Our customers coat silicon wafers with pure metals in small lots, and their heated-boat benches are too slow and can't melt the harder metals.
We want to offer them a bell jar evaporator with an electron-beam source, complete with pumps, power and controls.

1. Volume 25 a year. Works cost under 120,000 dollars each.
2. At least 15 wafers a run, 100 across and 0.525 mm thick, and 40 an hour. Film thickness within ±5% over the load.
3. Three metals in turn without opening the jar, from the 15 cc liners that customers stock: 37.6 mm across the top, 17 deep, 15° wall.
4. Base pressure 2e-7 mbar or better.
5. Wafers heated to 175 °C. No outside surface of the jar over 60 °C.
6. Each unit passes a doorway 1.1 m wide and 2.15 m high, and a lift for 650 kg. In use, everything stands in a bay 2.3 m wide and 1.25 m deep, doors shut, under a 2.7 m ceiling.
7. Site services: 208 V three-phase, 80 A a line; water at 3 bar and 20 °C, 15 l/min, by G1/2; air at 6.2 to 7.6 bar; dry nitrogen; liquid nitrogen by 12.7 mm tube; exhaust duct KF25.
8. It must take customers' own equipment: 19 inch instruments (482.6 mm wide, unit 44.45), feedthroughs on 25.4 mm bolts in holes of 26, and a gas analyser on CF40.
9. Loss of mains, air or water must leave it safe, and nothing may restart by itself. No live high voltage within reach.
10. One operator opens, loads and closes it without lifting, and can watch the melt.

We have sheet-metal, machine, welding, paint and assembly shops, and regular suppliers of castings, mouldings, extrusions, spinnings, forgings, ceramics, rubber, windings, circuit boards and vacuum parts.

The designer's answer:

**What the site leaves for the beam**

Pumps, lamps, filament and hoist take up to 37 A, so 43 A a line is left for the beam. A 10 kV, 0.8 A supply rectifies to 11.7 kV: 9.4 kW, or 26 A at 208 V three-phase, and 29 A with its auxiliaries. A 14 kW gun would need over 45 A. I settle on 8 kW.

All of that can end up in cooling water. 7.6 l/min warms by 15 K with 8 kW. Gun body and hearth each want that flow; side by side, with 4.5 l/min for the pump, crystal and jar, they would take 19.7 l/min. In series the total is 12.1.

**Two units, not one**

The whole set weighs about 800 kg, too much for the lift in one cabinet. The high-voltage supply therefore gets its own cabinet on castors, about 260 kg with the controls. The pumping cabinet is about 540 kg. A separate 492 wide control console would widen the set from 2.0 to 2.5 m, so the control box sits on the supply.

**A steel jar, because glass can't shed the heat**

Still air takes roughly 400 W from a square metre at 60 °C, and the jar has about one. The wafer lamps alone give 2 kW. A glass jar would overheat. I use a 304 jar, 508 across with a 4 mm wall, with water channels welded outside in one meander that steps round the window. Two more rings cool the head. At 2 l/min, 2 kW warms the water by 14 K.

The baseplate is 27 mm of 304. Without its holes it would bow 0.07 mm under the atmosphere; at 12 mm it would bow 0.8 and lean the posts that stand on it. The real plate bows somewhat more than 0.07.

**Even films from a source in the middle**

Fifteen wafers on a flat plate put the outer centres at a radius of 176. With the plate 330 above the melt they receive (330²/(330² + 176²))², or 61% of the middle's film, and spinning the plate changes nothing. Instead, three tilted domes carry six wafers each. They roll on a fixed track as their carrier orbits, so each wafer passes through high and low places.

The motor sits on the crown and turns the carrier through a dog and pin. These part when the jar rises, which leaves the baseplate free for the gun. A bronze funnel in the hub finds the shaft again, up to 8 mm off centre.

**Four pockets on one shaft**

A straight hearth with four pockets 51 apart is over 200 long and travels 153, with hoses flexing in vacuum. A copper turret, 124 across, needs one rotary feedthrough, and its water runs inside the shaft. Four grooves, 2 by 6 mm, pass 5 mm beneath the pockets; 7.6 l/min through 48 mm² gives 2.6 m/s. A knob outside the cabinet indexes it by a mitre gearbox, against a ball detent.

The filament hides below the melt, and a magnet bends the beam through 270°. At 10 kV and 9 mT the radius is 3.37 × √10000 / 9 = 37 mm, and the gun is laid out for 38. Body, turret and cover are oxygen-free copper. The parts next to the filament are molybdenum, tantalum and alumina.

**Pumping within the price**

A turbopump of this speed is far dearer than an oil diffusion pump, and the site has liquid nitrogen. So I take a 2400 l/s diffusion pump with a water-cooled baffle and a cold trap. I estimate that the baffle passes 850 l/s, which at 2e-7 mbar removes at most 1.7e-4 mbar l/s.

The jar holds about 120 l. A 40 m³/h vane pump brings it to 0.03 mbar in about two minutes, before hose losses.

The main valve is our own: a rolled 304 body and a turned plate on an air cylinder. With the jar vented, the atmosphere holds the plate shut with about 3.4 kN. The cylinder pulls 1.7 kN at 6.2 bar, so it can't open by mistake. Springs of at least 800 N hold the two small valves against 535 N.

**Lifting the jar**

An air cylinder could let the jar sink when air fails. A Tr20x4 screw holds by its own friction, and the motor has a brake. At 4.3 N m and 35% efficiency it lifts 2π × 4.3 × 0.35 / 0.004 = 2.4 kN, against some 570 N of jar. The 530 stroke takes 23 s. The jar hangs 375 from the column, which loads each bronze band with about 780 N. A guide rod stops it swinging.

The lead nut is captive with 8 mm of float. If the jar snags, a slack switch stops the motor, and the jar can drop no further than that float.

**Seeing the melt, guarding the volts**

A window in direct sight of the melt would be coated. Two polished steel mirrors, folded in one sheet, bring the view round.

The gun's terminals stand under the baseplate in an earthed box with a screwed, interlocked lid. The supply's door has two switches on a safety relay, which drops two contactors in series and a dump relay. Through 10 kΩ, the 1 µF capacitor falls to 60 V in 0.05 s. Fan, tube heater and the first contactor's inlet stay live at 208 V behind the open door, so its latch opens only with a key.

In the pumping cabinet a self-holding contactor feeds the coils of all load contactors, and only the key picks it up.

**Making 25 a year**

A 20,000 dollar die would add 800 dollars to each machine in a year, so large parts get no press tools or moulds. Frames are sawn box section, welded and painted. Covers are laser-cut and folded. Vessels are rolled or sawn 304 with turned flanges, TIG welded. Domes and jar head are spun, and the domes' pockets milled. Pumps, cylinders, feedthroughs, gauges, switchgear and the rate controller are bought; the circuit boards are our own.

**Order of assembly**

1. Weld and paint the frame; fit switchgear, floor transformers, vane pump and drip tray.
2. Bolt on the baseplate; fit feedthroughs and terminal guard, then valve, trap, baffle, diffusion pump and manifold.
3. Fit top cover, gun, index drive, deck with track, shutter and planetary.
4. Fit guide rod, column, jar and carriage.
5. Add services and instruments, with the front and right-hand panels.
6. Build the supply, finish the wiring of both units, leak test, close the rear and left side, and prove the interlocks.

**Check against the brief**

1. Cost: not costed; parts prices and shop hours must be summed against the 120,000 dollars before release. The diffusion pump, our own valves and the lack of press tools and moulds for large parts serve it.
2. Load: met, 18 wafers. A 20 minute cycle would give 54 an hour; rate and evenness are to be tested.
3. Metals: met, four pockets for the stocked liners.
4. Base pressure: to be tested; I expect about 5e-8 mbar.
5. Wafer and jar temperatures: to be tested.
6. Doorway: met; the main unit is 955 deep over its key and 1945 high, the supply about 730 wide and 1230 high, and the opening 1100 by 2150. Bay: met, about 2.0 by 1.1 m. Ceiling: met, 2378 to the bleed lever with the jar up. Lift: not shown yet; 540 and 260 kg against its 650 are estimates, to be weighed.
7. Services: met on ratings, 66 A at most on a line of 80 and 12.1 l/min of 15. Whether 3 bar drives 7.6 l/min through gun body and hearth in series isn't shown; the pressure drop has to be worked out, then measured.
8. Customers' equipment: missed in part. The CF40 port is free, but all ten feedthrough holes are taken and only half a rack width is spare, so other items must replace ours. The baseplate needs two more holes of 26, plugged until used, their places to be worked out; the control box must grow by 3 units, 133 taller.
9. Safe failure: missed in part, as the rate controller, the control box and the supply's fan and tube heater restart with the mains. In each cabinet a contactor that drops out with the mains and waits for a key must feed them; their places, fuses and wiring have to be worked out. The rest is to be tested on every machine.
10. Operation: met for lifting, by a held switch; the view is to be tested.

Weak spots I accept:
- The raised jar's foot stops 72 below the tip of the drive pin. Wafers are loaded in place, but the planetary can't slide out whole.
- The flat shutter lets an estimated 0.2% of the rays past when shut, and shades 2% when open.
- The regulator has no feedback from its output, so the voltage follows the mains. The sweep can't offset the spot.
Weak spots I don't accept:
- The column's slot is open, so fingers must stay clear while the hoist switch is held. Steel strips on spring rollers must cover it above and below the arm; their room beside the nut's key has to be worked out.

Open points, not yet in the model that follows:
- Finger guard and restarting hold up its release.
- Room for customers' equipment holds it up too, as the brief demands it.

design.py (build123d, millimetres) builds the pieces and their assembly, and ends with product, the parts list, where each made piece names the folder of its shop programs. Its other words: bodies: what moves as one, the first standing still; joins: how the copies of a body hold; joints: a tree, each at 0 in the pose drawn; stops: copies that meet at the end of a range; couples: gears, screws, belts and cables; followers: pushed along until they touch; cables: drawn only; order: each copy with the way it comes from, and how far; show: about six seconds of the product at work; planet: wheels on a carrier; pushed: stays until it is moved on; yearly: how many are made in a year; spec: the ratings, loads, sizes and flows of such a product; drives: what moves each axis; tools: tool points with their payload; unit: two parts of one bought reducer or screw; harnesses: wires and cables with their ends, holds and runs, cut to length. Part 1 of 12:

FILE: design.py
"""Bell jar electron-beam evaporator: pumping cabinet, jar and hoist, planetary, four-pocket gun, and its high-voltage supply."""

import re
from math import asin, atan2, copysign, cos, degrees, hypot, radians, sin, sqrt, tan

from build123d import *


# ---------------------------------------------------------------- sizes

# Cabinet
CAB_W, CAB_D, CAB_H = 1092, 890, 965
NOSE, WAIST_Z, SEAM_Z, SHOULDER_R = 50, 657, 928, 20
SKIN = 2
TUBE, TUBE_WALL, TOP_RAIL_H = 50, 3, 30
FRAME_X = 517
FRAME_TOP = CAB_H - SKIN
BASE_Y, POST_Y = (65, 860), (110, 830)
POST_X = FRAME_X - TUBE / 2
BASE_TOP, FOOT_L = 2 * TUBE, 187
FLOOR_T = 6
FLOOR_Z = BASE_TOP + FLOOR_T
STANDOFF_L = CAB_W / 2 - SKIN - FRAME_X
UPPER_SCREW_Z, LOWER_SCREW_Z, REAR_SCREW_Z = (700, 880), (160, 600), (160, 880)
CHEEK_T = 3

# Lower front, measured up its slope from the floor
FRONT_Y, FRONT_LEAN = 43, 8
FRONT_W, FRONT_V, FRONT_FOLD = 1048, (103, 663), 30
FRONT_SCREWS = [(u, v) for u in (-455, 455) for v in (152, 310)]
FRONT_HEM_HOLES, FRONT_HEM = (-500, 0, 500), 12
HATCH_AT, HATCH_W, HATCH_H = (185, 478), 610, 312
HATCH_SCREWS = [(u, v) for u in (-293, 0, 293) for v in (-143, 143)]

# Instrument bay: 19 inch rack panels
RACK_Y, RACK_Z, RACK_LEAN = -15, 662, 6.5
RACK_W, RACK_U, PANEL_T, PANEL_GAP = 482.6, 44.45, 3, 0.8
ROW_H = 3 * RACK_U
RACK_HOLE_IN, RACK_HOLE_PITCH = 8.75, 57.15
FASCIA_SCREWS = [(u, v) for u in (-502, 502) for v in (80, 187)]
CHASSIS_D, CHASSIS_H, CHASSIS_T, CHASSIS_IN = 175, 110, 1.5, 17.5

# Circuit boards, all on one blank, and the bar behind the rack that carries their loom
BOARD_W, BOARD_D, BOARD_T, BOARD_Z, BOARD_OFFSET = 190, 100, 1.6, 10, 105
BOARD_Y = CHASSIS_D - 2 * CHASSIS_T - BOARD_D / 2
BOARD_HOLES, BOARD_STANDOFF_D, PLUG_WINDOW_H = [(x, y) for x in (-88, 0, 88) for y in (-43, 28)], 7.1, 20
BAR_Y, BAR_Z, BAR_H = 202, 740, 30

# Baseplate and jar, heights from the baseplate's top
JAR_X, JAR_Y, BASEPLATE_Z = 230, 370, 990
BASEPLATE_D, BASEPLATE_T = 508, BASEPLATE_Z - FRAME_TOP
BEARER_OFF, BASEPLATE_BOLT_X = 205, 90
JAR_R, JAR_WALL, JAR_BORE, JAR_TURN = 254, 4, 495, 5
BOOT_T, BOOT_H, FOOT_RING_TOP, SHELL_TOP = 3, 30, 45, 530
CROWN_Z, CROWN_R, KNUCKLE_R = 623, 508, 25
CHANNEL_W, CHANNEL_H, CHANNEL_T, CHANNEL_PITCH = 30, 7, 1.5, 22.5
CHANNEL_LOW, CHANNEL_HIGH, JOG_ANGLE, JOG_HALF = 67, 507, 21, 96
HEAD_RING_R, HEAD_BOSS_ANGLE = (135, 212), (180, 150)
FEED_PLACE, FEED_BOSS_ANGLE, REAR_BOSS_TURN = 7, 5, (-68, -55)
VIEW_Z, VIEW_TUBE_D, VIEW_D, VIEW_BORE, VIEW_PCD = 219, 114, 150, 102, 136
VIEW_FLANGE_AT, VIEW_FLANGE_T, GLASS_D, GLASS_T, VIEW_RING_T = 270, 16, 120, 8, 8
TAG_Z, TAG_W, TAG_H = 413, 132, 80

# Crown drive
HOUSING_D, HOUSING_Z, LID_D, LID_T, LID_PCD = 106, (615, 710), 116, 10, 100
LID_Z = HOUSING_Z[1] + LID_T
MOTOR_AT, MOTOR_HOLES, SHELF_T = (-24, 99), 44, 6
PULLEY_D, PULLEY_FLANGE_D, PULLEY_HUB_D, PULLEY_Z, BELT_W, BELT_BACK = 30.7, 36, 22, 756, 9, 1.7  # HTD 5M, 20 teeth
BLEED_AT, BLEED_BALL, SENSOR_AT, SENSOR_H, EARTH_AT = (30, 0), (42, 24), (-30, 0), 16, (25, -43)
DOG_Z, DRIVE_PIN_R, DRIVE_PIN_D, HOUSING_WALL = 583, 28, 5.6, 3
PILOT_Z, PILOT_PLAY, PILOT_SEAT_D = 563, 0.5, 16  # the shaft runs on below the dog, into a cup in the carrier's hub

# Hoist
COLUMN_AT, COLUMN_D, COLUMN_WALL, COLUMN_TOP, CAP_H = (408, 700), 63.5, 5, 1945, 65
COLUMN_BORE = COLUMN_D - 2 * COLUMN_WALL
COLUMN_FLANGE_T, COLUMN_PCD, HOIST_PLATE_T = 14, 90, 12
HOIST_STROKE, SCREW_LEAD = 530, 4
CARRIAGE_Z, CARRIAGE_L, BAND_L = 1020, 300, 25
ARM_Z, ARM_H, ARM_T = 1135, 155, 12
ARM_BOLTS = [(y, z) for y in (-92, -64) for z in (25, 130)]
HOIST_MOTOR_Z, HOIST_MOTOR_HOLES = 870, 90
GUIDE_R, GUIDE_ANGLE, GUIDE_D, GUIDE_BUSH_D, GUIDE_TOP, GUIDE_LUG_Z, GUIDE_SCREW_X = 305, 135, 22, 28, 1782, 100, 30
RISER_AT, RISER_D, RISER_WALL, RISER_TOP = (456, 632), 12.7, 1.2, 1305
RETURN_AT, RETURN_TOP, RETURN_TURN, TUBE_BEND_R = (362, 770), 1420, 197, 32

# Planetary
TRACK_Z, TRACK_H, TRACK_R, TRACK_LIP_R = 280, 30, (221, 237), 233
DOME_R, DOME_T, DOME_HALF_ANGLE, DOME_TILT, DOME_OFFSET, DOME_FLAT_R = 240, 2.5, 41, 54, -12, 15
WAFER_D, WAFER_T, WAFER_ANGLE, WAFER_LEDGE, WAFERS_A_DOME = 100, 0.525, 26.5, 236.3, 6
CLIP_R, CLIP_ANGLES = 58, (45, 200)
HUB_Z, HUB_L, HUB_D = 260, 26, 30
CARRIER_Z, CARRIER_ROD_D, CARRIER_BEND_R = 560, 10, 30
DECK_Z, DECK_T, DECK_R, DECK_POST_R, POST_ANGLES, TRACK_POST_TURN = 205, 5, (214, 238), 226, (105, 225, 345), 10
SHELF_R, SHELF_ANGLES = 170, (38, 186)
LAMP_R, LAMP_ANGLES, LAMP_SPAN, REFLECTOR_SPAN = 197, (72, 152), 160, 90

# Gun, with the working pocket on the jar's axis
POCKET_R, POCKET_D, POCKET_DEPTH, POCKET_WALL = 36, 37.6, 17, 15  # 15 cc hearth pocket
GUN_Z, GUN_BASE_T, GUN_TOP, GUN_HALF, POLE_T = 90, 8, 185, 64, 10
GUN_Y, GUN_BODY_Y, GUN_BODY_TOP, POLE_FOOT_Y = (-85, 125), (-10, 98), 133, -30
GUN_FLOOR = GUN_Z + GUN_BASE_T
GUN_LEGS = [(-63, -115), (63, -115), (-88, 105), (88, 105)]
COVER_SCREWS = [(-54, 88), (54, 88)]
POLE_SCREWS = {"body": [(8, 115), (72, 115)], "cover": [(-55, 179), (105, 179)], "coil": [(-55, 163)]}
POLE_TIP_Y, POLE_TIP_PITCH, COVER_T = -70, 11, 12
TURRET_D, TURRET_Z, TURRET_H, TURRET_BASE_T, TURRET_PCD, TURRET_HUB_Z = 124, 143, 28, 8, 114, 73
BEAM_R, MELT_DROP, FILAMENT_V = 38, 3, 26  # the filament lies one beam radius before and below the middle of the melt
MELT_Z = TURRET_Z + TURRET_H - MELT_DROP
EMITTER_Z, INSULATOR_X, INSULATOR_L, CATHODE_X = MELT_Z - BEAM_R - FILAMENT_V, 38, 12, 7.5
BODY_CHANNEL_R, BODY_PORT_ANGLE, GUN_TUBE_TURNS, GUN_TUBE_REACH = 34, 25, (-2, -40), 150
SHUTTER_AT, SHUTTER_Z, SHUTTER_R, SHUTTER_SWING = (125, 88), 218, 86, 57

# Feedthroughs: 25.4 baseplate bolts in holes of 26
BOLT_D, BOLT_PITCH, BOLT_HOLE, BOLT_L = 25.4, 1.814, 26, 50
HV_AT, CRYSTAL_AT = [(-25, -140), (25, -140)], (-30, 144)
POWER_AT, THERMOCOUPLE_AT = [(125, 15), (50, 152)], (198, -92)
PROBE_AT, PROBE_TOP = (62, -190), 335

# Pumping stack
PORT_AT, PORT_D, NECK_D, NECK_FLANGE_T, NECK_PCD, NECK_START = (-135, -20), 197, 203, 12, 230, 40
PORT_X, VALVE_Y, VALVE_Z = JAR_X + PORT_AT[0], JAR_Y + PORT_AT[1], 780
VESSEL_D, VESSEL_WALL, FLANGE_T = 244, 4, 16
SEAT_X, END_WALL_X, SEAT_D, SEAT_PCD, MAIN_STROKE = -41, 215, 290, 268, 160
SMALL_PORT_X, SMALL_PORT_R, ION_PORT_TURN = (-75, 70), 155, -45
TRAP_X, TRAP_HALF, RESERVOIR_D, RESERVOIR_HALF, FILL_TUBE_X = -260, 120, 140, 85, 24
ISO_D, ISO_PCD, ISO_RECESS = 285, 260, 213  # ISO-F 200
RING_WEB, ISO_CORD, KF_CORD = 3.9, 5.3, 5  # centring rings
BAFFLE_H, ISO_RECESS_H = 44, 4.5
FORELINE_OFF, FORELINE_Z = 215, 330
BLOCK_Y, BLOCK_W, BLOCK_D, BLOCK_Z = 520, 120, 130, (570, 845)
SEAT_Z = {"roughing valve": VALVE_Z, "foreline valve": 650}
SMALL_BORE, SMALL_SEAT_Y, SMALL_STROKE, BLOCK_HOLES, PAD_T, ADAPTER_L, BONNET_SINK = 76, 20, 60, 96, 12, 50, 5
CYLINDER_BORE, CYLINDER_W, CYLINDER_HOLES, ROD_D, FITTING_L = 63, 75, (50, 100), 20, 14  # ISO 15552
PUMP_AT, PUMP_FEET, PUMP_FOOT_T, PUMP_INLET_Z = (0, 660), (300, 220), 10, 430
KF = {25: (40, 26.2, 28, 24), 40: (55, 41.2, 44.5, 38)}  # KF flange: outside, recess, tube, bore
INDEX_Z, DETENT_R = 690, 16

# Service plate across the rear posts, and places on it
SERVICE_Z, SERVICE_H, SERVICE_T, SERVICE_SCREW_PITCH = 505, 108, 3, 60
SUPPLY_MANIFOLD_AT, RETURN_MANIFOLD_AT, AIR_AT, NITROGEN_AT = (250, 28), (250, -28), (-295, 0), (110, 0)
COLD_LINE_SHIFT = 80  # the two lines leave the trap's lid aslant, to pass its ion gauge
EXHAUST_AT, COLD_LINES_AT, SERVICE_WINDOW_W = (-20, -15), [(TRAP_X + COLD_LINE_SHIFT + s * FILL_TUBE_X, -15) for s in (-1, 1)], 700

# ISO 228 pipe threads: major diameter, pitch, core and depth
G18, G14, G38, G12 = (9.73, 0.907, 8.8, 8), (13.16, 1.337, 11.8, 10), (16.66, 1.337, 15, 11), (20.96, 1.814, 19, 12)
HOSE_BORE = {10: 7.5, 8: 6}

# Switchgear and cable entries
GEAR_W, GEAR_V, GEAR_FLANGE, GEAR_SCREW_Z = 744, (150, 660), 100, (200, 560)
RAIL_L, RAIL_V, DUCT_V, SLOT_PITCH = 360, (555, 385, 232), (640, 470, 300), 24
ENTRY_X, MAINS_GLAND_Z, ISOLATOR_Z, ISOLATOR_BODY, ISOLATOR_HOLES = -386, 215, 370, (54, 70), (64, 80)
GLAND_D, GLAND_BORE, GLAND_L, GLAND_STUB = 25, 16, 28, 10  # M25x1.5

# Supply cabinet, in its own frame
SUPPLY_AT, SUPPLY_TURN = (914, 0), -14
SUPPLY_W, SUPPLY_D, SUPPLY_LEAN, SUPPLY_SIDE, SUPPLY_SKIN = 696, 734, 7, 18, 1.5
CASTOR_H, SUPPLY_FLOOR_T, SUPPLY_TOP = 105, 6, 782
SUPPLY_TUBE, SUPPLY_WALL, SUPPLY_FRAME_X = 30, 2, 346
SUPPLY_FLOOR_Z = CASTOR_H + SUPPLY_FLOOR_T
TRIM_W, TRIM_D, TRIM_H, TRIM_RIB = 42, 25, 685, 10
DOOR_W, DOOR_V, DOOR_FACE, DOOR_T = 604, (58, 592), -20, 22
DOOR_PIVOT, LATCH_AT, LATCH_TRAVEL = (-291, -33), (125, 517), 14
CASTORS, CASTOR_TURN, CASTOR_HOLES = [(-252, 150), (252, 150), (-252, 640), (252, 640)], 22, 76
SIDE_SCREW_V, BACK_SCREW_Z = (190, 495), (200, 690)

# Control box, measured up its leaning front
BOX_AT, BOX_W, BOX_H, BOX_D, BOX_TILT = (20, -28), 492, 445, 518, 8
BOX_FLOOR_V, BOX_PANEL_V = 102, 130
VENT_AT, VENT_W, VENT_H = (187, 305), 256, 204

# Materials and finishes
STEEL, SHEET, STAINLESS, COPPER = "mild steel S235", "steel DC01", "stainless steel 304", "copper OFHC"
ALUMINIUM, ALUMINIUM_SHEET, BRONZE, BRASS = "aluminium 6061-T6", "aluminium 5052-H32", "bronze CuSn12", "brass C360"
CREAM, BLUE, BLACK, DARK = "#cfcda0 paint", "#17497f paint", "#121214 paint", "#35302f paint"
GREY, WHITE, OLIVE, SATIN = "#b9bab4 paint", "#e2e4dd paint", "#a3aa7c paint", "stainless steel"


# ---------------------------------------------------------------- frames

X, Y, Z = Vector(1, 0, 0), Vector(0, 1, 0), Vector(0, 0, 1)
FLIP = Rot(180, 0, 0)


def facing(origin, z_dir, x_dir=None):
    """A place whose z axis points along z_dir."""
    return Plane(origin, x_dir=x_dir or (Y if abs(Vector(z_dir).X) > 0.9 else X), z_dir=z_dir).location


def way_of(place, axis=Z):
    return (place * Pos(axis)).position - place.position


def polar(r, angle):
    return r * cos(radians(angle)), r * sin(radians(angle))


def circle_of(d, count, start=0):
    return [polar(d / 2, start + k * 360 / count) for k in range(count)]


def corners(w, h, at=(0, 0), r=0):
    return [(at[0] + i * w / 2, at[1] + j * h / 2, r)[: 3 if r else 2] for i, j in ((-1, -1), (1, -1), (1, 1), (-1, 1))]


def spread(frames, points, z=0, turn=Location()):
    """Places at the given points of each frame."""
    return [frame * Pos(u, v, z) * turn for frame in (frames if isinstance(frames, list) else [frames]) for u, v in points]


FRONT = Location((0, FRONT_Y, 0), (90 + FRONT_LEAN, 0, 0))
RACK = Location((0, RACK_Y, RACK_Z), (90 - RACK_LEAN, 0, 0))
CHAMBER = Location((JAR_X, JAR_Y, BASEPLATE_Z))
JAR = CHAMBER * Rot(0, 0, JAR_TURN)
COLUMN = Location((*COLUMN_AT, 0))
SUPPLY = Location((*SUPPLY_AT, 0), (0, 0, SUPPLY_TURN))
SUPPLY_FRONT = SUPPLY * Location((0, 0, CASTOR_H), (90 + SUPPLY_LEAN, 0, 0))
BOX = SUPPLY * Pos(*BOX_AT, SUPPLY_TOP + SKIN)
BOX_FRONT = BOX * Rot(90 - BOX_TILT, 0, 0)

# ---------------------------------------------------------------- features

CUT, FLAT, STUD_D, VENT_D = Mode.SUBTRACT, 0.5, 8, 2
SKETCH_PLANES = {"x": (Plane.YZ, X), "y": (Plane.XZ, Y), "z": (Plane.XY, Z)}


def outline(points, plane=Plane.XY):
    """A sketch through (u, v) corners; a third number rounds that corner."""
    with BuildSketch(plane) as sketch:
        Polygon(*[p[:2] for p in points], align=None)
        for radius in sorted({p[2] for p in points if len(p) == 3}):
            fillet([corner for corner in sketch.vertices() if any(p[2:] == (radius,) and hypot(corner.X - p[0], corner.Y - p[1]) < 1e-4 for p in points)], radius)
    return sketch.sketch


def sketch_plane(axis, at):
    plane, way = SKETCH_PLANES[axis]
    return Plane(way * at, x_dir=plane.x_dir, z_dir=plane.z_dir)


def prism(points, start, end, axis="z", mode=Mode.ADD):
    """Extrudes an outline along an axis. Points are (y, z) along x, (x, z) along y and (x, y) along z."""
    extrude(outline(points, sketch_plane(axis, start)), end - start, dir=SKETCH_PLANES[axis][1], mode=mode)


def block(xs, ys, zs, mode=Mode.ADD):
    with Locations((min(xs), min(ys), min(zs))):
        Box(abs(xs[1] - xs[0]), abs(ys[1] - ys[0]), abs(zs[1] - zs[0]), align=Align.MIN, mode=mode)


def boss(d, start, end, at=((0, 0),), axis="z", mode=Mode.ADD):
    with BuildSketch(sketch_plane(axis, start)) as sketch:
        with Locations(*at):
            Circle(d / 2)
    extrude(sketch.sketch, end - start, dir=SKETCH_PLANES[axis][1], mode=mode)


def holes(d, start, end, at=((0, 0),), axis="z"):
    boss(d, start, end, at, axis, CUT)


def pipe_port(size, face, floor, at=((0, 0),), axis="z"):
    """A pipe thread in a face, with its core drilled on to floor."""
    major, _, core, depth = size
    holes(major, face, face + copysign(depth, floor - face), at, axis)
    holes(core, face, floor, at, axis)


def pipe_stud(size):
    boss(size[0], 2 - size[3], 0)


def shaft_flat(d, start, end, turn=0):
    """The flat for a set screw, on the side toward +x turned by that angle."""
    extrude(outline(corners(2, d, (d / 2 - FLAT + 1, 0)), Plane.XY.offset(start)).rotate(Axis.Z, turn), end - start, mode=CUT)


def slots(length, width, start, end, at, turn=0):
    with BuildSketch(Plane.XY.offset(start)) as sketch:
        with Locations(*at):
            SlotOverall(length, width, rotation=turn)
    extrude(sketch.sketch, end - start, mode=CUT)


def ring(outside, bore, start, end, axis="z"):
    boss(outside, start, end, axis=axis)
    holes(bore, start, end, axis=axis)


def turned(points, mode=Mode.ADD):
    """Revolves an outline of (r, z) corners about z."""
    revolve(outline(points, Plane.XZ), Axis.Z, mode=mode)


def hexagon(across_flats, start, end, mode=Mode.ADD):
    prism(circle_of(across_flats / cos(radians(30)), 6), start, end, mode=mode)


def box_tube(w, h, wall, start, end, axis):
    prism(corners(w, h, r=wall + 1), start, end, axis)
    prism(corners(w - 2 * wall, h - 2 * wall, r=1), start, end, axis, CUT)


def fold(p, q, depth, t):
    """Folds a flange toward -z on the edge p to q of a sheet that lies from z = -t to 0, left of the edge. Inside radius t."""
    p, q = Vector(*p), Vector(*q)
    along = (q - p).normalized()
    with BuildSketch(Plane(p, x_dir=along.cross(Z), z_dir=-along)) as section:
        with BuildLine():
            CenterArc((0, -2 * t), 2 * t, 0, 90)
            Line((0, 0), (0, -t))
            CenterArc((0, -2 * t), t, 0, 90)
            Polyline((t, -2 * t), (t, -depth), (2 * t, -depth), (2 * t, -2 * t))
        make_face()
    extrude(section.sketch, (q - p).length, dir=along)


def tray(points, t, depths):
    """A flat of anticlockwise corners, with a flange of the given depth on each edge (0: none)."""
    prism(points, -t, 0)
    for p, q, depth in zip(points, points[1:] + points[:1], depths):
        if depth:
            fold(p[:2], q[:2], depth, t)


def strip(points, t, r):
    """The section of a bent sheet: points run along one face, the metal lies to their left, r is the inside radius."""
    ways = [(Vector(*b) - Vector(*a)).normalized() for a, b in zip(points, points[1:])]
    near, far = [], []
    for p, before, after in zip(points, ways[:1] + ways, ways + ways[-1:]):
        q = Vector(*p) + Z.cross(before + after) * (t / (1 + before.dot(after)))
        turn = before.cross(after).Z
        radii = ((), ()) if abs(turn) < 1e-9 else ((r + t,), (r,)) if turn > 0 else ((r,), (r + t,))
        near.append((*p, *radii[0]))
        far.append((q.X, q.Y, *radii[1]))
    return near + far[::-1]


def pipe(points, radius, d, bore=0):
    """Sweeps a rod or tube through corner points, with bends of one radius."""
    with BuildLine() as path:
        FilletPolyline(*points, radius=radius)
    with BuildSketch(Plane(points[0], z_dir=Vector(points[1]) - Vector(points[0]))) as section:
        Circle(d / 2)
        if bore:
            Circle(bore / 2, mode=CUT)
    sweep(section.sketch, path.wire())


def groove_depth(cord):
    return 0.75 * cord


def seal_groove(seal, face, into, at=((0, 0),), axis="z"):
    """The face groove of an O-ring (bore, cord), squeezed by a quarter. into: 1 or -1 along the axis."""
    bore, cord = seal
    with BuildSketch(sketch_plane(axis, face)) as sketch:
        with Locations(*at):
            Circle(bore / 2 + 1.35 * cord)
            Circle(bore / 2, mode=CUT)
    extrude(sketch.sketch, into * groove_depth(cord), dir=SKETCH_PLANES[axis][1], mode=CUT)


def kf_stub(size, length):
    """A KF flange with its face on z = 0 and its tube toward -z."""
    outside, recess, tube, bore = (d / 2 for d in KF[size])
    with BuildPart() as part:
        turned([(bore, -length), (tube, -length), (tube, -3 - (outside - tube) * tan(radians(15))), (outside, -3), (outside, 0), (recess, 0), (recess, -2.5), (bore, -2.5)])
    return part.part


def other_hand(shape):
    with BuildPart() as part:
        add(shape)
        mirror(about=Plane.YZ, mode=Mode.REPLACE)
    return part.part


# ---------------------------------------------------------------- parts list

PIECES, PLACES, USES, BODIES, JOINS = {}, {}, {}, {"frame": []}, []
FASTENERS = {"ISO4762": "Cap screw", "ISO7380": "Button screw", "ISO4017": "Hex bolt", "ISO4026": "Set screw", "ISO4032": "Nut", "ISO2338": "Dowel pin"}


def every(*names):
    """The copies of these pieces, or of these uses of a piece; "Poppet pin-2" is the second of them."""
    found = []
    for name in names:
        use, _, number = name.rpartition("-")
        found += USES.get(name) or [USES[use][int(number) - 1] if use in USES else name]
    return found


def place_of(copy):
    name, _, number = every(copy)[0].rpartition("-")
    return PLACES[name][int(number) - 1]


def enter(name, entry, places, body):
    """Adds copies of a piece; "use" in its entry names this lot of them."""
    places, bodies = (value if isinstance(value, list) else [value] for value in (places, body))
    for use in {name, entry.pop("use", name)}:
        USES.setdefault(use, []).extend(f"{name}-{len(PLACES.get(name, ())) + k + 1}" for k in range(len(places)))
    PIECES[name], PLACES[name] = entry, PLACES.get(name, []) + places
    for k, copy in enumerate(USES[name][-len(places) :]):
        BODIES.setdefault(bodies[k * len(bodies) // len(places)], []).append(copy)


def made(name, material, finish, places, body="frame", **more):
    enter(name, {"folder": name.lower().replace(" ", "_"), "material": material, "finish": finish, **more}, places, body)


def bought(name, what, material, finish, grams, places, body="frame", **more):
    enter(name, {"bought": what, "material": material, "finish": finish, "grams": grams, **more}, places, body)


def standard(name, what, places, body="frame", **more):
    """Screws, nuts and pins are stainless unless another material is given."""
    stainless = {"material": STAINLESS, "finish": SATIN} if what.startswith("ISO") else {}
    enter(name, {"bought": what, **stainless, **more}, places, body)


def fastener(use, what, places, body="frame"):
    """Fasteners of one size are one line of the parts list, wherever they are used."""
    kind, size = what.split(" ", 1)
    standard(f"{FASTENERS[kind]} {size}", what, places, body, use=use, material="molybdenum" if "molybdenum" in size else STAINLESS)


def o_rings(name, seal, faces, body="frame", **more):
    """O-rings in face grooves; each face's z axis points out of its groove."""
    standard(name, "ORING {}x{}".format(*seal), spread(faces, [(0, 0)], -groove_depth(seal[1]) / 2), body, material="rubber FKM", **more)


def join(kind, first, second):
    """Joins the copies of two pieces in turn; the more numerous are shared out evenly among the others."""
    a, b = every(first), every(second)
    count = max(len(a), len(b))
    JOINS.extend([a[k * len(a) // count], b[k * len(b) // count], kind] for k in range(count))


def thread(male, d, pitch, start, end):
    start, end = ([0, 0, p] if isinstance(p, (int, float)) else list(p) for p in (start, end))
    return {"male": male, "d": d, "pitch": pitch, "from": start, "to": end}


def stud_thread(size):
    return thread(True, *size[:2], 0, 2 - size[3])


def port_thread(size, mouth, out=Z):
    return thread(False, *size[:2], mouth, Vector(mouth) - out * size[3])


def copies(name, shape=None):
    shape = shape or make_standard(PIECES[name]["bought"])
    return [place * shape for place in PLACES[name]]


# ---------------------------------------------------------------- standard parts

CAP_HEAD = {2: (3.8, 1.5), 3: (5.5, 2.5), 4: (7, 3), 5: (8.5, 4), 6: (10, 5), 8: (13, 6), 10: (16, 8)}
BUTTON_HEAD = {3: (5.7, 2), 4: (7.6, 2.5), 5: (9.5, 3), 6: (10.5, 4)}
SEMS_SCREWS, TOOTHED_WASHER_T = {"M5x10": ("Large", 5, 0.8, 10), "M4x8": ("Small", 4, 0.7, 8)}, 0.6
HEXAGON = {5: (8, 3.5, 4.7), 6: (10, 4, 5.2), 8: (13, 5.3, 6.8), 10: (16, 6.4, 8.4), 16: (24, 10, 14.8)}  # across flats, head, nut


def make_standard(what):
    """Screws, nuts, pins and O-rings, by the name of their standard."""
    kind, size, *notes = what.split()
    d, length = ([float(n) for n in re.findall(r"[\d.]+", size)] + [0])[:2]
    with BuildPart() as part:
        if kind in ("ISO4762", "ISO7380", "ISO4017", "ISO4026", "ROD"):
            boss(d, -length, 0)
        if kind == "ISO4762":
            head = CAP_HEAD[d][0] / 2
            turned([(0, 0), (head, 0), (head, 0.9 * d), (head - 0.08 * d, d), (0, d)])
            hexagon(CAP_HEAD[d][1], 0.45 * d, d, CUT)
        elif kind == "ISO7380":
            head = BUTTON_HEAD[d][0] / 2
            turned([(0, 0), (head, 0), (head, 0.08 * d), (0.78 * head, 0.38 * d, 0.5 * d), (0.42 * d, 0.55 * d), (0, 0.55 * d)])
            hexagon(BUTTON_HEAD[d][1], 0.15 * d, d, CUT)
        elif kind == "ISO4017":
            hexagon(HEXAGON[d][0], 0, HEXAGON[d][1])
        elif kind == "ISO4026":
            hexagon(d / 2, -0.4 * length, 0, CUT)
        elif kind in ("ISO4032", "ISO4035"):
            height = HEXAGON[d][2] if kind == "ISO4032" else d / 2
            hexagon(HEXAGON[d][0], 0, height)
            holes(d, 0, height)
        elif kind == "ISO2338":
            boss(d, 0, length)
        elif kind == "ORING":
            Torus((d + length) / 2, length / 2)
        if "vented" in notes:
            holes(d / 4, -length, d)
    return part.part


def sleeve(outside, bore, length):
    with BuildPart() as part:
        ring(outside, bore, 0, length)
    return part.part


def plain_rod(d, length, flats=(), turn=0):
    with BuildPart() as part:
        boss(d, 0, length)
        chamfer(part.edges().filter_by(GeomType.CIRCLE), 0.5)
        for start, end in flats:
            shaft_flat(d, start, end, turn)
    return part.part


def sems_screw(size):
    """A button screw with a captive toothed washer, which cuts through a cover's paint and bonds it to the earthed frame."""
    _, d, _, length = SEMS_SCREWS[size]
    with BuildPart() as part:
        with Locations((0, 0, TOOTHED_WASHER_T)):
            add(make_standard(f"ISO7380 M{d}x{length}"))
        boss(2 * d - 1.6, 0, TOOTHED_WASHER_T)
        with Locations((0, 0, TOOTHED_WASHER_T / 2)), PolarLocations(d - 0.7, 8):
            Box(1.4, 1.6, TOOTHED_WASHER_T)
    return part.part


def make_large_sems_screw():
    return sems_screw("M5x10")


def make_small_sems_screw():
    return sems_screw("M4x8")


def sems_screws(use, size, places, body="frame"):
    name, d, pitch, length = SEMS_SCREWS[size]
    bought(f"{name} sems screw", f"socket button screw {size} with captive toothed earthing washer DIN 6797 A", STAINLESS, SATIN, d * d / 10, places, body, use=use,
           threads=[thread(True, d, pitch, 0, TOOTHED_WASHER_T - length)])


def stud_profile(d, pitch, tip, shoulder):
    """(r, z) of a turned thread, from its chamfered tip to the relief at its shoulder."""
    way, root, relief = copysign(1, shoulder - tip), round(d / 2 - 0.7 * pitch, 1), round(2 * pitch, 1)
    return [(root, tip), (d / 2, tip + way * (d / 2 - root)), (d / 2, shoulder - way * relief), (root, shoulder - way * relief), (root, shoulder)]


def pillar(d, length, tap, stud=0):
    """A round pillar, tapped at its top; stud is the length of a threaded stud under it, which is vented for vacuum."""
    with BuildPart() as part:
        boss(d, 0, length)
        holes(tap, length - 3 * tap, length)
        if stud:
            turned([(0, -stud), *stud_profile(STUD_D, 1.25, -stud, 0), (0, 0)])
            holes(VENT_D, -stud, 6)
            holes(VENT_D, 0, d, [(0, 4)], "x")
    return part.part


def coupling(outside, bore, length, tap):
    """A sleeve that joins two shafts, with a set screw on each."""
    with BuildPart() as part:
        ring(outside, bore, -length / 2, length / 2)
        holes(tap, 0, outside, [(0, -length / 4), (0, length / 4)], "x")
    return part.part


def set_screws(frames, shaft_d, length, heights):
    """Places of set screws that come along each frame's x axis and bear on the shaft's flat."""
    return [frame * facing((shaft_d / 2 - FLAT + length, 0, z), X) for frame in (frames if isinstance(frames, list) else [frames]) for z in heights]


PUSH_IN_L, SOCKET_L = 22, 11


def push_in_fitting(hose):
    with BuildPart() as part:
        pipe_stud(G14)
        hexagon(17, 0, 8)
        turned([(0, 8), (hose / 2 + 3, 8), (hose / 2 + 3, PUSH_IN_L - 3), (hose / 2 + 1, PUSH_IN_L - 3), (hose / 2 + 1, PUSH_IN_L - 1.5), (hose / 2 + 2.5, PUSH_IN_L - 1.5),
                (hose / 2 + 2.5, PUSH_IN_L), (0, PUSH_IN_L)])
        holes(HOSE_BORE[hose], -PUSH_IN_L, PUSH_IN_L)
    return part.part


def tube_union(tube, outside):
    """A union swaged onto a tube that ends on z = 0, with a push-in mouth for hose 8 toward +z."""
    with BuildPart() as part:
        hexagon(outside - 2, -SOCKET_L, 2)
        boss(outside, 2, PUSH_IN_L)
        holes(tube, -SOCKET_L, 0)
        holes(min(HOSE_BORE[8], tube - 1), 0, PUSH_IN_L)
    return part.part


def tube_elbow(tube, hose=0):
    """An elbow swaged onto a tube that ends on z = 0. Its arm along +x takes a like tube, or a hose."""
    bore = HOSE_BORE.get(hose, tube - 2.4)
    with BuildPart() as part:
        hexagon(tube + 7, -SOCKET_L, SOCKET_L + tube / 2 + 4)
        boss(tube + 6, 0, PUSH_IN_L, [(0, SOCKET_L)], "x")
        holes(tube, -SOCKET_L, 0)
        holes(bore + 0.5, 0, SOCKET_L + bore / 2 + 1)
        holes(bore, 0, PUSH_IN_L, [(0, SOCKET_L)], "x")
        if not hose:
            holes(tube, PUSH_IN_L - SOCKET_L, PUSH_IN_L, [(0, SOCKET_L)], "x")
    return part.part


# ---------------------------------------------------------------- cabinet frame

INNER_X = FRAME_X - TUBE
RAIL_Z = FRAME_TOP - TOP_RAIL_H / 2
GUIDE_AT = tuple(a + b for a, b in zip((JAR_X, JAR_Y), polar(GUIDE_R, GUIDE_ANGLE)))
GUIDE_SCREWS = [(GUIDE_AT[0] + s * GUIDE_SCREW_X, GUIDE_AT[1]) for s in (-1, 1)]
SOLE_AT, SOLE_T, SOLE_SCREWS = (-15, JAR_Y + BEARER_OFF), 12, corners(34, 28, (-43, 0))
COLUMN_BOLTS = circle_of(COLUMN_PCD, 4, 45)
FLOOR_UNITS = {"Filament transformer": ((330, 250), (150, 130)), "Lamp transformer": ((328, 455), (170, 160))}  # place and foot holes
FAN_AT, FAN_W, FAN_T, FAN_BORE, FAN_HOLES = (75, 385), 119, 32, 114, 104.8
FAN_SCREWS, GUARD_SCREW_X = corners(FAN_HOLES, FAN_HOLES)[::2], (JAR_X, 362)
TRAY_X, TRAY_Y, TRAY_Z, TRAY_H, TRAY_T = (190, 460), (226, 550), 450, 30, 1.5
TRAY_END_T, TRAY_LEG_Y, TRAY_FOOT_W, DRAIN_AT, DRAIN_D, DRAIN_FOOT_Z = 3, (222, 306), 28, (440, 335), 25, 60
TRAY_END_X, TRAY_FOOT_HOLES = (TRAY_X[0] - TRAY_END_T, TRAY_X[1]), [(-16, TRAY_LEG_Y[0] + 14), (-16, TRAY_LEG_Y[1] - 14)]
TRAY_SCREWS = [(x + u, y) for x in TRAY_END_X for u, y in TRAY_FOOT_HOLES]
RECEIVER_AT, RECEIVER_TURN, RECEIVER_D, RECEIVER_H, RECEIVER_FEET = (-310, 680), 230, 130, 185, [(0, -80), (0, 80)]
RECEIVER = Location((*RECEIVER_AT, FLOOR_Z), (0, 0, RECEIVER_TURN))


def make_skid_foot():
    with BuildPart() as part:
        box_tube(TUBE, TUBE, TUBE_WALL, 0, FOOT_L, "x")
        prism([(FOOT_L - TUBE, -TUBE / 2), (FOOT_L, -TUBE / 2), (FOOT_L, TUBE / 2)], -TUBE, TUBE, "y", CUT)
    return part.part


def make_base_rail():
    with BuildPart() as part:
        box_tube(TUBE, TUBE, TUBE_WALL, -FRAME_X, FRAME_X, "x")
    return part.part


def make_base_side_rail():
    with BuildPart() as part:
        box_tube(TUBE, TUBE, TUBE_WALL, 0, BASE_Y[1] - BASE_Y[0] - TUBE, "y")
    return part.part


def make_cross_rail():
    with BuildPart() as part:
        box_tube(TUBE, TUBE, TUBE_WALL, -INNER_X, INNER_X, "x")
    return part.part


def make_corner_post():
    with BuildPart() as part:
        box_tube(TUBE, TUBE, TUBE_WALL, 0, FRAME_TOP - TOP_RAIL_H - BASE_TOP, "z")
        holes(5, 0, TUBE, [(0, z - BASE_TOP) for z in LOWER_SCREW_Z], "x")
        holes(5, 0, TUBE, [(0, z - BASE_TOP) for z in (SERVICE_Z - SERVICE_SCREW_PITCH / 2, SERVICE_Z + SERVICE_SCREW_PITCH / 2, BAR_Z)], "y")
    return part.part


def make_top_side_rail():
    with BuildPart() as part:
        box_tube(TUBE, TOP_RAIL_H, TUBE_WALL, 0, POST_Y[1] - POST_Y[0] + TUBE, "y")
    return part.part


def make_bearer():
    with BuildPart() as part:
        box_tube(TUBE, TOP_RAIL_H, TUBE_WALL, -INNER_X, INNER_X, "x")
        for d, end in ((9, TOP_RAIL_H), (20, 0)):
            holes(d, -TOP_RAIL_H, end, [(JAR_X + s * BASEPLATE_BOLT_X, 0) for s in (-1, 1)])
        holes(6, 0, TOP_RAIL_H, [(SOLE_AT[0] + x, y) for x, y in SOLE_SCREWS])
        holes(5, 0, TUBE, [(x, 0) for x in GUARD_SCREW_X], "y")
    return part.part


def fan_grille(at, bore, screws, t):
    reach = (bore // 2 - 6) // 12 * 12
    holes(4, 0, t, [(at[0] + x, at[1] + y) for x, y in screws])
    for y in range(-reach, reach + 1, 12):
        slots(2 * round(sqrt((bore / 2) ** 2 - y**2)) - 6, 8, 0, t, [(at[0], at[1] + y)])


def make_floor_plate():
    with BuildPart() as part:
        block((1 - INNER_X, INNER_X - 1), BASE_Y, (0, FLOOR_T))
        holes(11, 0, FLOOR_T, corners(*PUMP_FEET, PUMP_AT))
        for at, feet in FLOOR_UNITS.values():
            holes(6, 0, FLOOR_T, corners(*feet, at))
        fan_grille(FAN_AT, FAN_BORE, FAN_SCREWS, FLOOR_T)
        holes(6, 0, FLOOR_T, TRAY_SCREWS + [tuple(foot.position)[:2] for foot in spread(RECEIVER, RECEIVER_FEET)])
        holes(DRAIN_D + 5, 0, FLOOR_T, [DRAIN_AT])
    return part.part


def make_hoist_plate():
    x, y = COLUMN_AT
    with BuildPart() as part:
        block((x - INNER_X, INNER_X - x), (JAR_Y + BEARER_OFF + TUBE / 2 - y, POST_Y[1] - TUBE / 2 - y), (-HOIST_PLATE_T, 0))
        holes(50.5, -HOIST_PLATE_T, 0)
        holes(8, -HOIST_PLATE_T, 0, COLUMN_BOLTS)
        holes(12, -HOIST_PLATE_T, 0, [(u - x, v - y) for u, v in (RISER_AT, RETURN_AT)])
    return part.part


def make_panel_standoff():
    return pillar(16, STANDOFF_L, 5)


def side_view(frame, v, w):
    """(y, z) of a point of a leaning front."""
    point = (frame * Pos(0, v, w)).position
    return point.Y, point.Z


def make_right_cheek():  # carries fascia and lower front
    upper = [side_view(RACK, v, -2 * PANEL_T - 2 * CHEEK_T) for v in (262, 5)]
    lower = [side_view(FRONT, v, -SKIN - 2 * CHEEK_T) for v in (324, 125)]
    back = POST_Y[0] - 12
    with BuildPart() as part:
        tray([(back, lower[1][1]), (back, upper[0][1]), *upper, *lower], CHEEK_T, (0, 0, 30, 0, 78, 0))
        screws = spread(RACK, FASCIA_SCREWS[2:]) + spread(FRONT, FRONT_SCREWS[2:])
        with Locations(*[RIGHT_CHEEK.inverse() * screw for screw in screws]):
            Cylinder(2.5, 20, mode=CUT)
    return part.part


def make_left_cheek():
    return other_hand(make_right_cheek())


RIGHT_CHEEK = facing((FRAME_X + CHEEK_T, 0, 0), X)
REAR_Y = POST_Y[1] + TUBE / 2
STANDOFFS = {
    "right": [facing((FRAME_X, y, z), X) for y in POST_Y for z in UPPER_SCREW_Z],
    "left": [facing((-FRAME_X, y, z), -X) for y in POST_Y for z in UPPER_SCREW_Z + LOWER_SCREW_Z],
    "rear": [facing((x, REAR_Y, z), Y) for x in (-POST_X, POST_X) for z in REAR_SCREW_Z],
}
made("Skid foot", STEEL, CREAM, [Location((s * FRAME_X, y, TUBE / 2), (0, 0, 90 + s * 90)) for y in BASE_Y for s in (-1, 1)])
made("Base rail", STEEL, CREAM, [Pos(0, y, 1.5 * TUBE) for y in BASE_Y])
made("Base side rail", STEEL, CREAM, [Pos(x, BASE_Y[0] + TUBE / 2, 1.5 * TUBE) for x in (-POST_X, POST_X)])
made("Cross rail", STEEL, CREAM, Pos(0, PUMP_AT[1], 1.5 * TUBE), use="Floor rail")
made("Floor plate", STEEL, CREAM, Pos(0, 0, BASE_TOP))
made("Corner post", STEEL, CREAM, [Pos(x, y, BASE_TOP) for x in (-POST_X, POST_X) for y in POST_Y])
made("Top side rail", STEEL, CREAM, [Pos(x, POST_Y[0] - TUBE / 2, RAIL_Z) for x in (-POST_X, POST_X)])
made("Cross rail", STEEL, CREAM, Pos(0, POST_Y[1], FRAME_TOP - TUBE / 2), use="Top rear rail")
made("Bearer", STEEL, CREAM, [Pos(0, JAR_Y + s * BEARER_OFF, RAIL_Z) for s in (-1, 1)])
made("Hoist plate", STEEL, CREAM, COLUMN * Pos(0, 0, FRAME_TOP))
made("Panel standoff", STEEL, CREAM, sum(STANDOFFS.values(), []))
made("Right cheek", STEEL, CREAM, RIGHT_CHEEK)
made("Left cheek", STEEL, CREAM, facing((-FRAME_X - CHEEK_T, 0, 0), -X, -Y))
join("weld", "Skid foot", "Base rail")
for side in (1, 2):
    for rail, side_rail in (("Base rail", "Base side rail"), ("Floor rail", "Base side rail"), ("Top rear rail", "Top side rail"), ("Bearer", "Top side rail")):
        join("weld", rail, f"{side_rail}-{side}")
for pair in (("Corner post", "Base side rail"), ("Corner post", "Top side rail"), ("Floor plate", "Base rail"), ("Hoist plate", "Bearer-2"),
             ("Hoist plate", "Top rear rail"), ("Hoist plate", "Top side rail-2"), ("Left cheek", "Corner post-1"), ("Right cheek", "Corner post-3")):
    join("weld", *pair)
for standoff, post in zip(every("Panel standoff"), (3, 3, 4, 4, 1, 1, 1, 1, 2, 2, 2, 2, 2, 2, 4, 4)):
    join("weld", standoff, f"Corner post-{post}")

# ---------------------------------------------------------------- cabinet covers

SEAM_Y = -NOSE * (CAB_H - SEAM_Z) / (CAB_H - WAIST_Z)
TURRET_Y = JAR_Y + POCKET_R
HV_GLAND_AT, LINK_SOCKET_AT = (770, 160), (690, 150)
CROWN_SOCKET_AT, GROMMET_AT = (765, 620), (485, 868)


def make_top_cover():
    half, skirt = CAB_W / 2, CAB_H - SEAM_Z
    with BuildPart() as part:
        prism(strip([(half, -skirt), (half, 0), (-half, 0), (-half, -skirt)], SKIN, SHOULDER_R - SKIN), SEAM_Y, CAB_D, "y")
        prism([(0, 0), (0, -SHOULDER_R), (SEAM_Y, -skirt), (SEAM_Y, 0)], -half, half, "x", CUT)
        holes(BASEPLATE_D + 2, -SKIN, 0, [(JAR_X, JAR_Y)])
        holes(52, -SKIN, 0, [COLUMN_AT])
        holes(9, -SKIN, 0, [(COLUMN_AT[0] + x, COLUMN_AT[1] + y) for x, y in COLUMN_BOLTS])
        holes(6.6, -SKIN, 0, [(SOLE_AT[0] + x, SOLE_AT[1] + y) for x, y in SOLE_SCREWS])
        holes(13, -SKIN, 0, [RISER_AT, RETURN_AT])
        holes(12, -SKIN, 0, [GROMMET_AT])
    return part.part


def upper_side(shaft_holes):
    with BuildPart() as part:
        prism([(-NOSE, WAIST_Z), (CAB_D, WAIST_Z), (CAB_D, SEAM_Z - 1), (SEAM_Y, SEAM_Z - 1)], -SKIN, 0)
        holes(5.5, -SKIN, 0, [(y, z) for y in POST_Y for z in UPPER_SCREW_Z])
        if shaft_holes:
            holes(12, -SKIN, 0, shaft_holes)
    return part.part


def make_right_upper_panel():
    return upper_side([(TURRET_Y, INDEX_Z)])


def make_left_upper_panel():
    return other_hand(upper_side([]))


def make_left_lower_panel():
    low, high = 5, WAIST_Z - 2
    front = [(-FRONT_Y + z * tan(radians(FRONT_LEAN)) - 2 * SKIN, z) for z in (low, high)]
    with BuildPart() as part:
        tray([(-CAB_D, low), *front, (-CAB_D, high)], SKIN, (0, 14, 0, 0))
        holes(5.5, -SKIN, 0, [(-y, z) for y in POST_Y for z in LOWER_SCREW_Z])
    return part.part


def make_service_panel():
    with BuildPart() as part:
        block((POST_Y[0] - 10, REAR_Y), (BASE_TOP + 2, WAIST_Z + 5), (-SKIN, 0))
        holes(5.5, -SKIN, 0, [(y, z) for y in POST_Y for z in LOWER_SCREW_Z])
        holes(GLAND_D + 0.5, -SKIN, 0, [HV_GLAND_AT, CROWN_SOCKET_AT, LINK_SOCKET_AT])
    return part.part


def make_rear_panel():
    half, top = CAB_W / 2 - 4 * SKIN, FRAME_TOP - 1
    side_top = top - SHOULDER_R
    with BuildPart() as part:
        tray([(-half, FLOOR_Z), (half, FLOOR_Z), (half, side_top), (half - 12, top), (12 - half, top), (-half, side_top)], SKIN, (0, 20, 0, 0, 0, 20))
        holes(5.5, -SKIN, 0, [(x, z) for x in (-POST_X, POST_X) for z in REAR_SCREW_Z])
        slots(135, 8, -SKIN, 0, [(x, z + 20 * k) for x in (-240, -80, 80, 240) for z in (260, 760) for k in range(6)])
        prism(corners(84, ISOLATOR_Z - MAINS_GLAND_Z + 100, (-ENTRY_X, (ISOLATOR_Z + MAINS_GLAND_Z) / 2), 6), -SKIN, 0, mode=CUT)
        prism(corners(SERVICE_WINDOW_W, SERVICE_H, (0, SERVICE_Z), 6), -SKIN, 0, mode=CUT)
    return part.part


def make_lower_front():
    with BuildPart() as part:
        tray(corners(FRONT_W - 4 * SKIN, FRONT_V[1] - FRONT_V[0] - 4 * SKIN, (0, sum(FRONT_V) / 2)), SKIN, [FRONT_FOLD] * 4)
        prism(corners(HATCH_W - 50, HATCH_H - 50, HATCH_AT, 6), -SKIN, 0, mode=CUT)
        holes(4, -SKIN, 0, [(HATCH_AT[0] + u, HATCH_AT[1] + v) for u, v in HATCH_SCREWS])
        holes(5.5, -SKIN, 0, FRONT_SCREWS + [(u, FRONT_V[0] + FRONT_HEM) for u in FRONT_HEM_HOLES])
        cutouts("Lower front", SKIN)
    return part.part


def make_hatch():
    with BuildPart() as part:
        prism(corners(HATCH_W, HATCH_H, r=3), 0, SKIN)
        holes(4.5, 0, SKIN, HATCH_SCREWS)
    return part.part

def rack_holes(width, pitch=RACK_HOLE_PITCH, at=(0, 0)):
    return corners(width - 2 * RACK_HOLE_IN, pitch, at)


# Rack places: middle and width
BAYS = {
    "Rate controller": ((-RACK_W / 2, 1.5 * ROW_H), RACK_W),
    "Ion gauge panel": ((-RACK_W / 2, ROW_H / 2), RACK_W),
    "Rough gauge panel": ((RACK_W / 4, 1.5 * ROW_H), RACK_W / 2),
    "Sequencer panel": ((RACK_W / 4, ROW_H / 2), RACK_W / 2),
    "Blank panel": ((0.75 * RACK_W, 1.5 * ROW_H), RACK_W / 2),
    "Heater panel": ((0.75 * RACK_W, ROW_H / 2), RACK_W / 2),
}


def make_fascia():
    half, top = CAB_W / 2 - SKIN - 0.5, 302
    with BuildPart() as part:
        prism([(-half, -3), (half, -3), (half, top, SHOULDER_R - SKIN), (-half, top, SHOULDER_R - SKIN)], -PANEL_T, 0)
        for u, width in {(at[0], width) for at, width in BAYS.values()}:
            prism(corners(width - 2 * CHASSIS_IN + 3, 2 * ROW_H - 8, (u, ROW_H), 1.5), -PANEL_T, 0, mode=CUT)
        holes(5, -PANEL_T, 0, [p for at, width in BAYS.values() for p in rack_holes(width, at=at)])
        holes(5.5, -PANEL_T, 0, FASCIA_SCREWS)
    return part.part


made("Top cover", SHEET, CREAM, Pos(0, 0, CAB_H))
made("Right upper panel", SHEET, CREAM, facing((CAB_W / 2, 0, 0), X))
made("Left upper panel", SHEET, CREAM, facing((-CAB_W / 2, 0, 0), -X, -Y))
made("Left lower panel", SHEET, CREAM, facing((-CAB_W / 2, 0, 0), -X, -Y))
made("Service panel", SHEET, DARK, facing((FRAME_X + SKIN, 0, 0), X))
made("Rear panel", SHEET, CREAM, facing((0, REAR_Y + STANDOFF_L + SKIN, 0), Y, -X))
made("Lower front", SHEET, CREAM, FRONT)
made("Hatch", SHEET, CREAM, FRONT * Pos(*HATCH_AT))
made("Fascia", STEEL, BLACK, RACK * Pos(0, 0, -PANEL_T))
for side, standoffs in STANDOFFS.items():
    sems_screws(f"{side.title()} cover screw", "M5x10", spread(standoffs, [(0, 0)], STANDOFF_L + SKIN))
sems_screws("Service panel screw", "M5x10", spread(PLACES["Service panel"], [(y, z) for y in POST_Y for z in LOWER_SCREW_Z]))
sems_screws("Lower front screw", "M5x10", spread(FRONT, FRONT_SCREWS))
sems_screws("Hatch screw", "M4x8", spread(PLACES["Hatch"], HATCH_SCREWS, SKIN))
standard("Fascia screw", "ISO7380 M5x10", spread(PLACES["Fascia"], FASCIA_SCREWS), finish="blackened steel")


# ---------------------------------------------------------------- instrument panels

# Panel cut-out of each kind of control: a diameter, or width and height
CUTOUT = {
    "Pilot lamp": 14, "Red pilot lamp": 14, "Fuse holder": 16, "Circuit breaker": (30, 30), "Stop button": 16.2,
    "Panel fuse": 13, "Panel lamp": 8, "Key switch": 16.2, "Toggle switch": 10.2, "Black knob": 10.2, "Bright knob": 10.2, "Large knob": 10.2, "Fluted knob": 10.2, "Pointer knob": 10.2,
    "Legend lamp": (24, 8), "Push button": (28, 10), "Red push button": (28, 10), "Rocker switch": (11, 26), "Hoist switch": (11, 26),
    "Gauge meter": (60, 42), "Square meter": (70, 58), "Supply meter": (86, 42), "Interlock switch": (18, 14),
}
# Controls, from the middle of their panel; on the lower front, up from the floor
LAYOUT = {
    "Lower front": {
        "Pilot lamp": [(u, 616) for u in (-452, -389, -326, -263)] + [(-263, 540)], "Red pilot lamp": [(-263, 578)],
        "Circuit breaker": [(u, 566) for u in (-452, -389, -326)], "Fuse holder": [(u, v) for u in (-452, -389, -326) for v in (501, 463)],
        "Key switch": [(-200, 562)], "Stop button": [(-200, 482)]},
    "Ion gauge panel": {"Push button": [(-169, 26 - 14.5 * k) for k in range(4)], "Gauge meter": [(-93, 5), (83, 5)], "Black knob": [(5, 5), (171, 5)]},
    "Rough gauge panel": {"Legend lamp": [(-84, 22)], "Rocker switch": [(-84, -34)], "Black knob": [(-40, -34)], "Square meter": [(38, -9)]},
    "Sequencer panel": {
        "Legend lamp": [(u, v) for u in (-84, -2) for v in (8, 24, 40)] + [(-43, 52)], "Pointer knob": [(-43, 10)], "Key switch": [(-81, -34)],
        "Hoist switch": [(-39, -34)], "Rocker switch": [(2 + 25 * k, -34) for k in range(4)]},
    "Blank panel": {},
    "Heater panel": {"Fluted knob": [(-18, -15)], "Legend lamp": [(37, -14)], "Toggle switch": [(74, -14)], "Panel fuse": [(31, -46), (74, -46)]},
    "Sweep panel": {"Toggle switch": [(-188, 17)], "Panel lamp": [(-188, -12)], "Bright knob": [(-115, -2), (115, -2)], "Supply meter": [(0, 13)]},
    "Beam panel": {
        "Supply meter": [(-110, 67), (16, 67)], "Key switch": [(-193, -15)], "Black knob": [(-138, -13)], "Toggle switch": [(-138, -51), (16, 9)],
        "Large knob": [(52, -20)], "Bright knob": [(52, -71)], "Red push button": [(-77, -10), (-18, -63)],
        "Push button": [(-193, 88 - 15 * k) for k in range(6)] + [(-18, -7 - 15 * k) for k in range(3)] + [(-77, -27), (-18, -80)]},
}
PANEL_AT = {
    "Lower front": FRONT, **{name: RACK * Pos(*at) for name, (at, _) in BAYS.items()},
    "Beam panel": BOX_FRONT * Pos(0, BOX_PANEL_V + 2.5 * RACK_U), "Sweep panel": BOX_FRONT * Pos(0, BOX_PANEL_V + 6 * RACK_U),
}
BEAM_HOLE_PITCH, SWEEP_HOLE_PITCH, MODULE_SEAMS = 146.05, 76.2, (-215, -48, 85, 215)
KNOB_Z, KEY_EYE_Z, SPARE_KEY_V = 6.5, 25, 645


def controls(*kinds):
    return [place for kind in kinds for panel, layout in LAYOUT.items() for place in spread(PANEL_AT[panel], layout.get(kind, []))]


def panels_of(*kinds):
    return [panel for kind in kinds for panel, layout in LAYOUT.items() for _ in layout.get(kind, [])]


def fitted_to(panel, *names):
    return [copy for name in names for copy, at in zip(every(name), ON_PANEL[name]) if at == panel]


def cutouts(panel, t):
    for kind, points in LAYOUT[panel].items():
        if isinstance(CUTOUT[kind], tuple):
            for at in points:
                prism(corners(*CUTOUT[kind], at), -t, 0, mode=CUT)
        else:
            holes(CUTOUT[kind], -t, 0, points)


def rack_panel(name, width, units=3, pitch=RACK_HOLE_PITCH, seams=()):
    height = units * RACK_U - PANEL_GAP
    with BuildPart() as part:
        prism(corners(width - PANEL_GAP, height, r=1), -PANEL_T, 0)
        holes(5.5, -PANEL_T, 0, rack_holes(width, pitch))
        cutouts(name, PANEL_T)
        for u in seams:
            prism(corners(1, height, (u, 0)), -0.3, 0, mode=CUT)
    return part.part


def make_ion_gauge_panel():
    return rack_panel("Ion gauge panel", RACK_W)


def make_rough_gauge_panel():
    return rack_panel("Rough gauge panel", RACK_W / 2)


SWITCH_ROW_SCREWS, HEATER_ROW_SCREWS = corners(190, 36, (0, -31)), [(14, -1), (97, -1)]
MODE_TICKS, MODE_TICK_R, MODE_TICK_L = range(0, 181, 30), 18, 10


def make_sequencer_panel():
    with BuildPart() as part:
        add(rack_panel("Sequencer panel", RACK_W / 2))
        holes(4, -PANEL_T, 0, SWITCH_ROW_SCREWS)
        with BuildSketch(), Locations(*LAYOUT["Sequencer panel"]["Pointer knob"]):  # a tick for each of the seven modes
            for angle in MODE_TICKS:
                with Locations(polar(MODE_TICK_R, angle)):
                    Rectangle(MODE_TICK_L, 1, rotation=angle)
        extrude(amount=-0.3, mode=CUT)
    return part.part


def make_blank_panel():
    return rack_panel("Blank panel", RACK_W / 2)


def make_heater_panel():
    with BuildPart() as part:
        add(rack_panel("Heater panel", RACK_W / 2))
        holes(4, -PANEL_T, 0, HEATER_ROW_SCREWS)
    return part.part


def make_sweep_panel():
    return rack_panel("Sweep panel", RACK_W, 2, SWEEP_HOLE_PITCH)


def make_beam_panel():
    return rack_panel("Beam panel", RACK_W, 5, BEAM_HOLE_PITCH, MODULE_SEAMS)
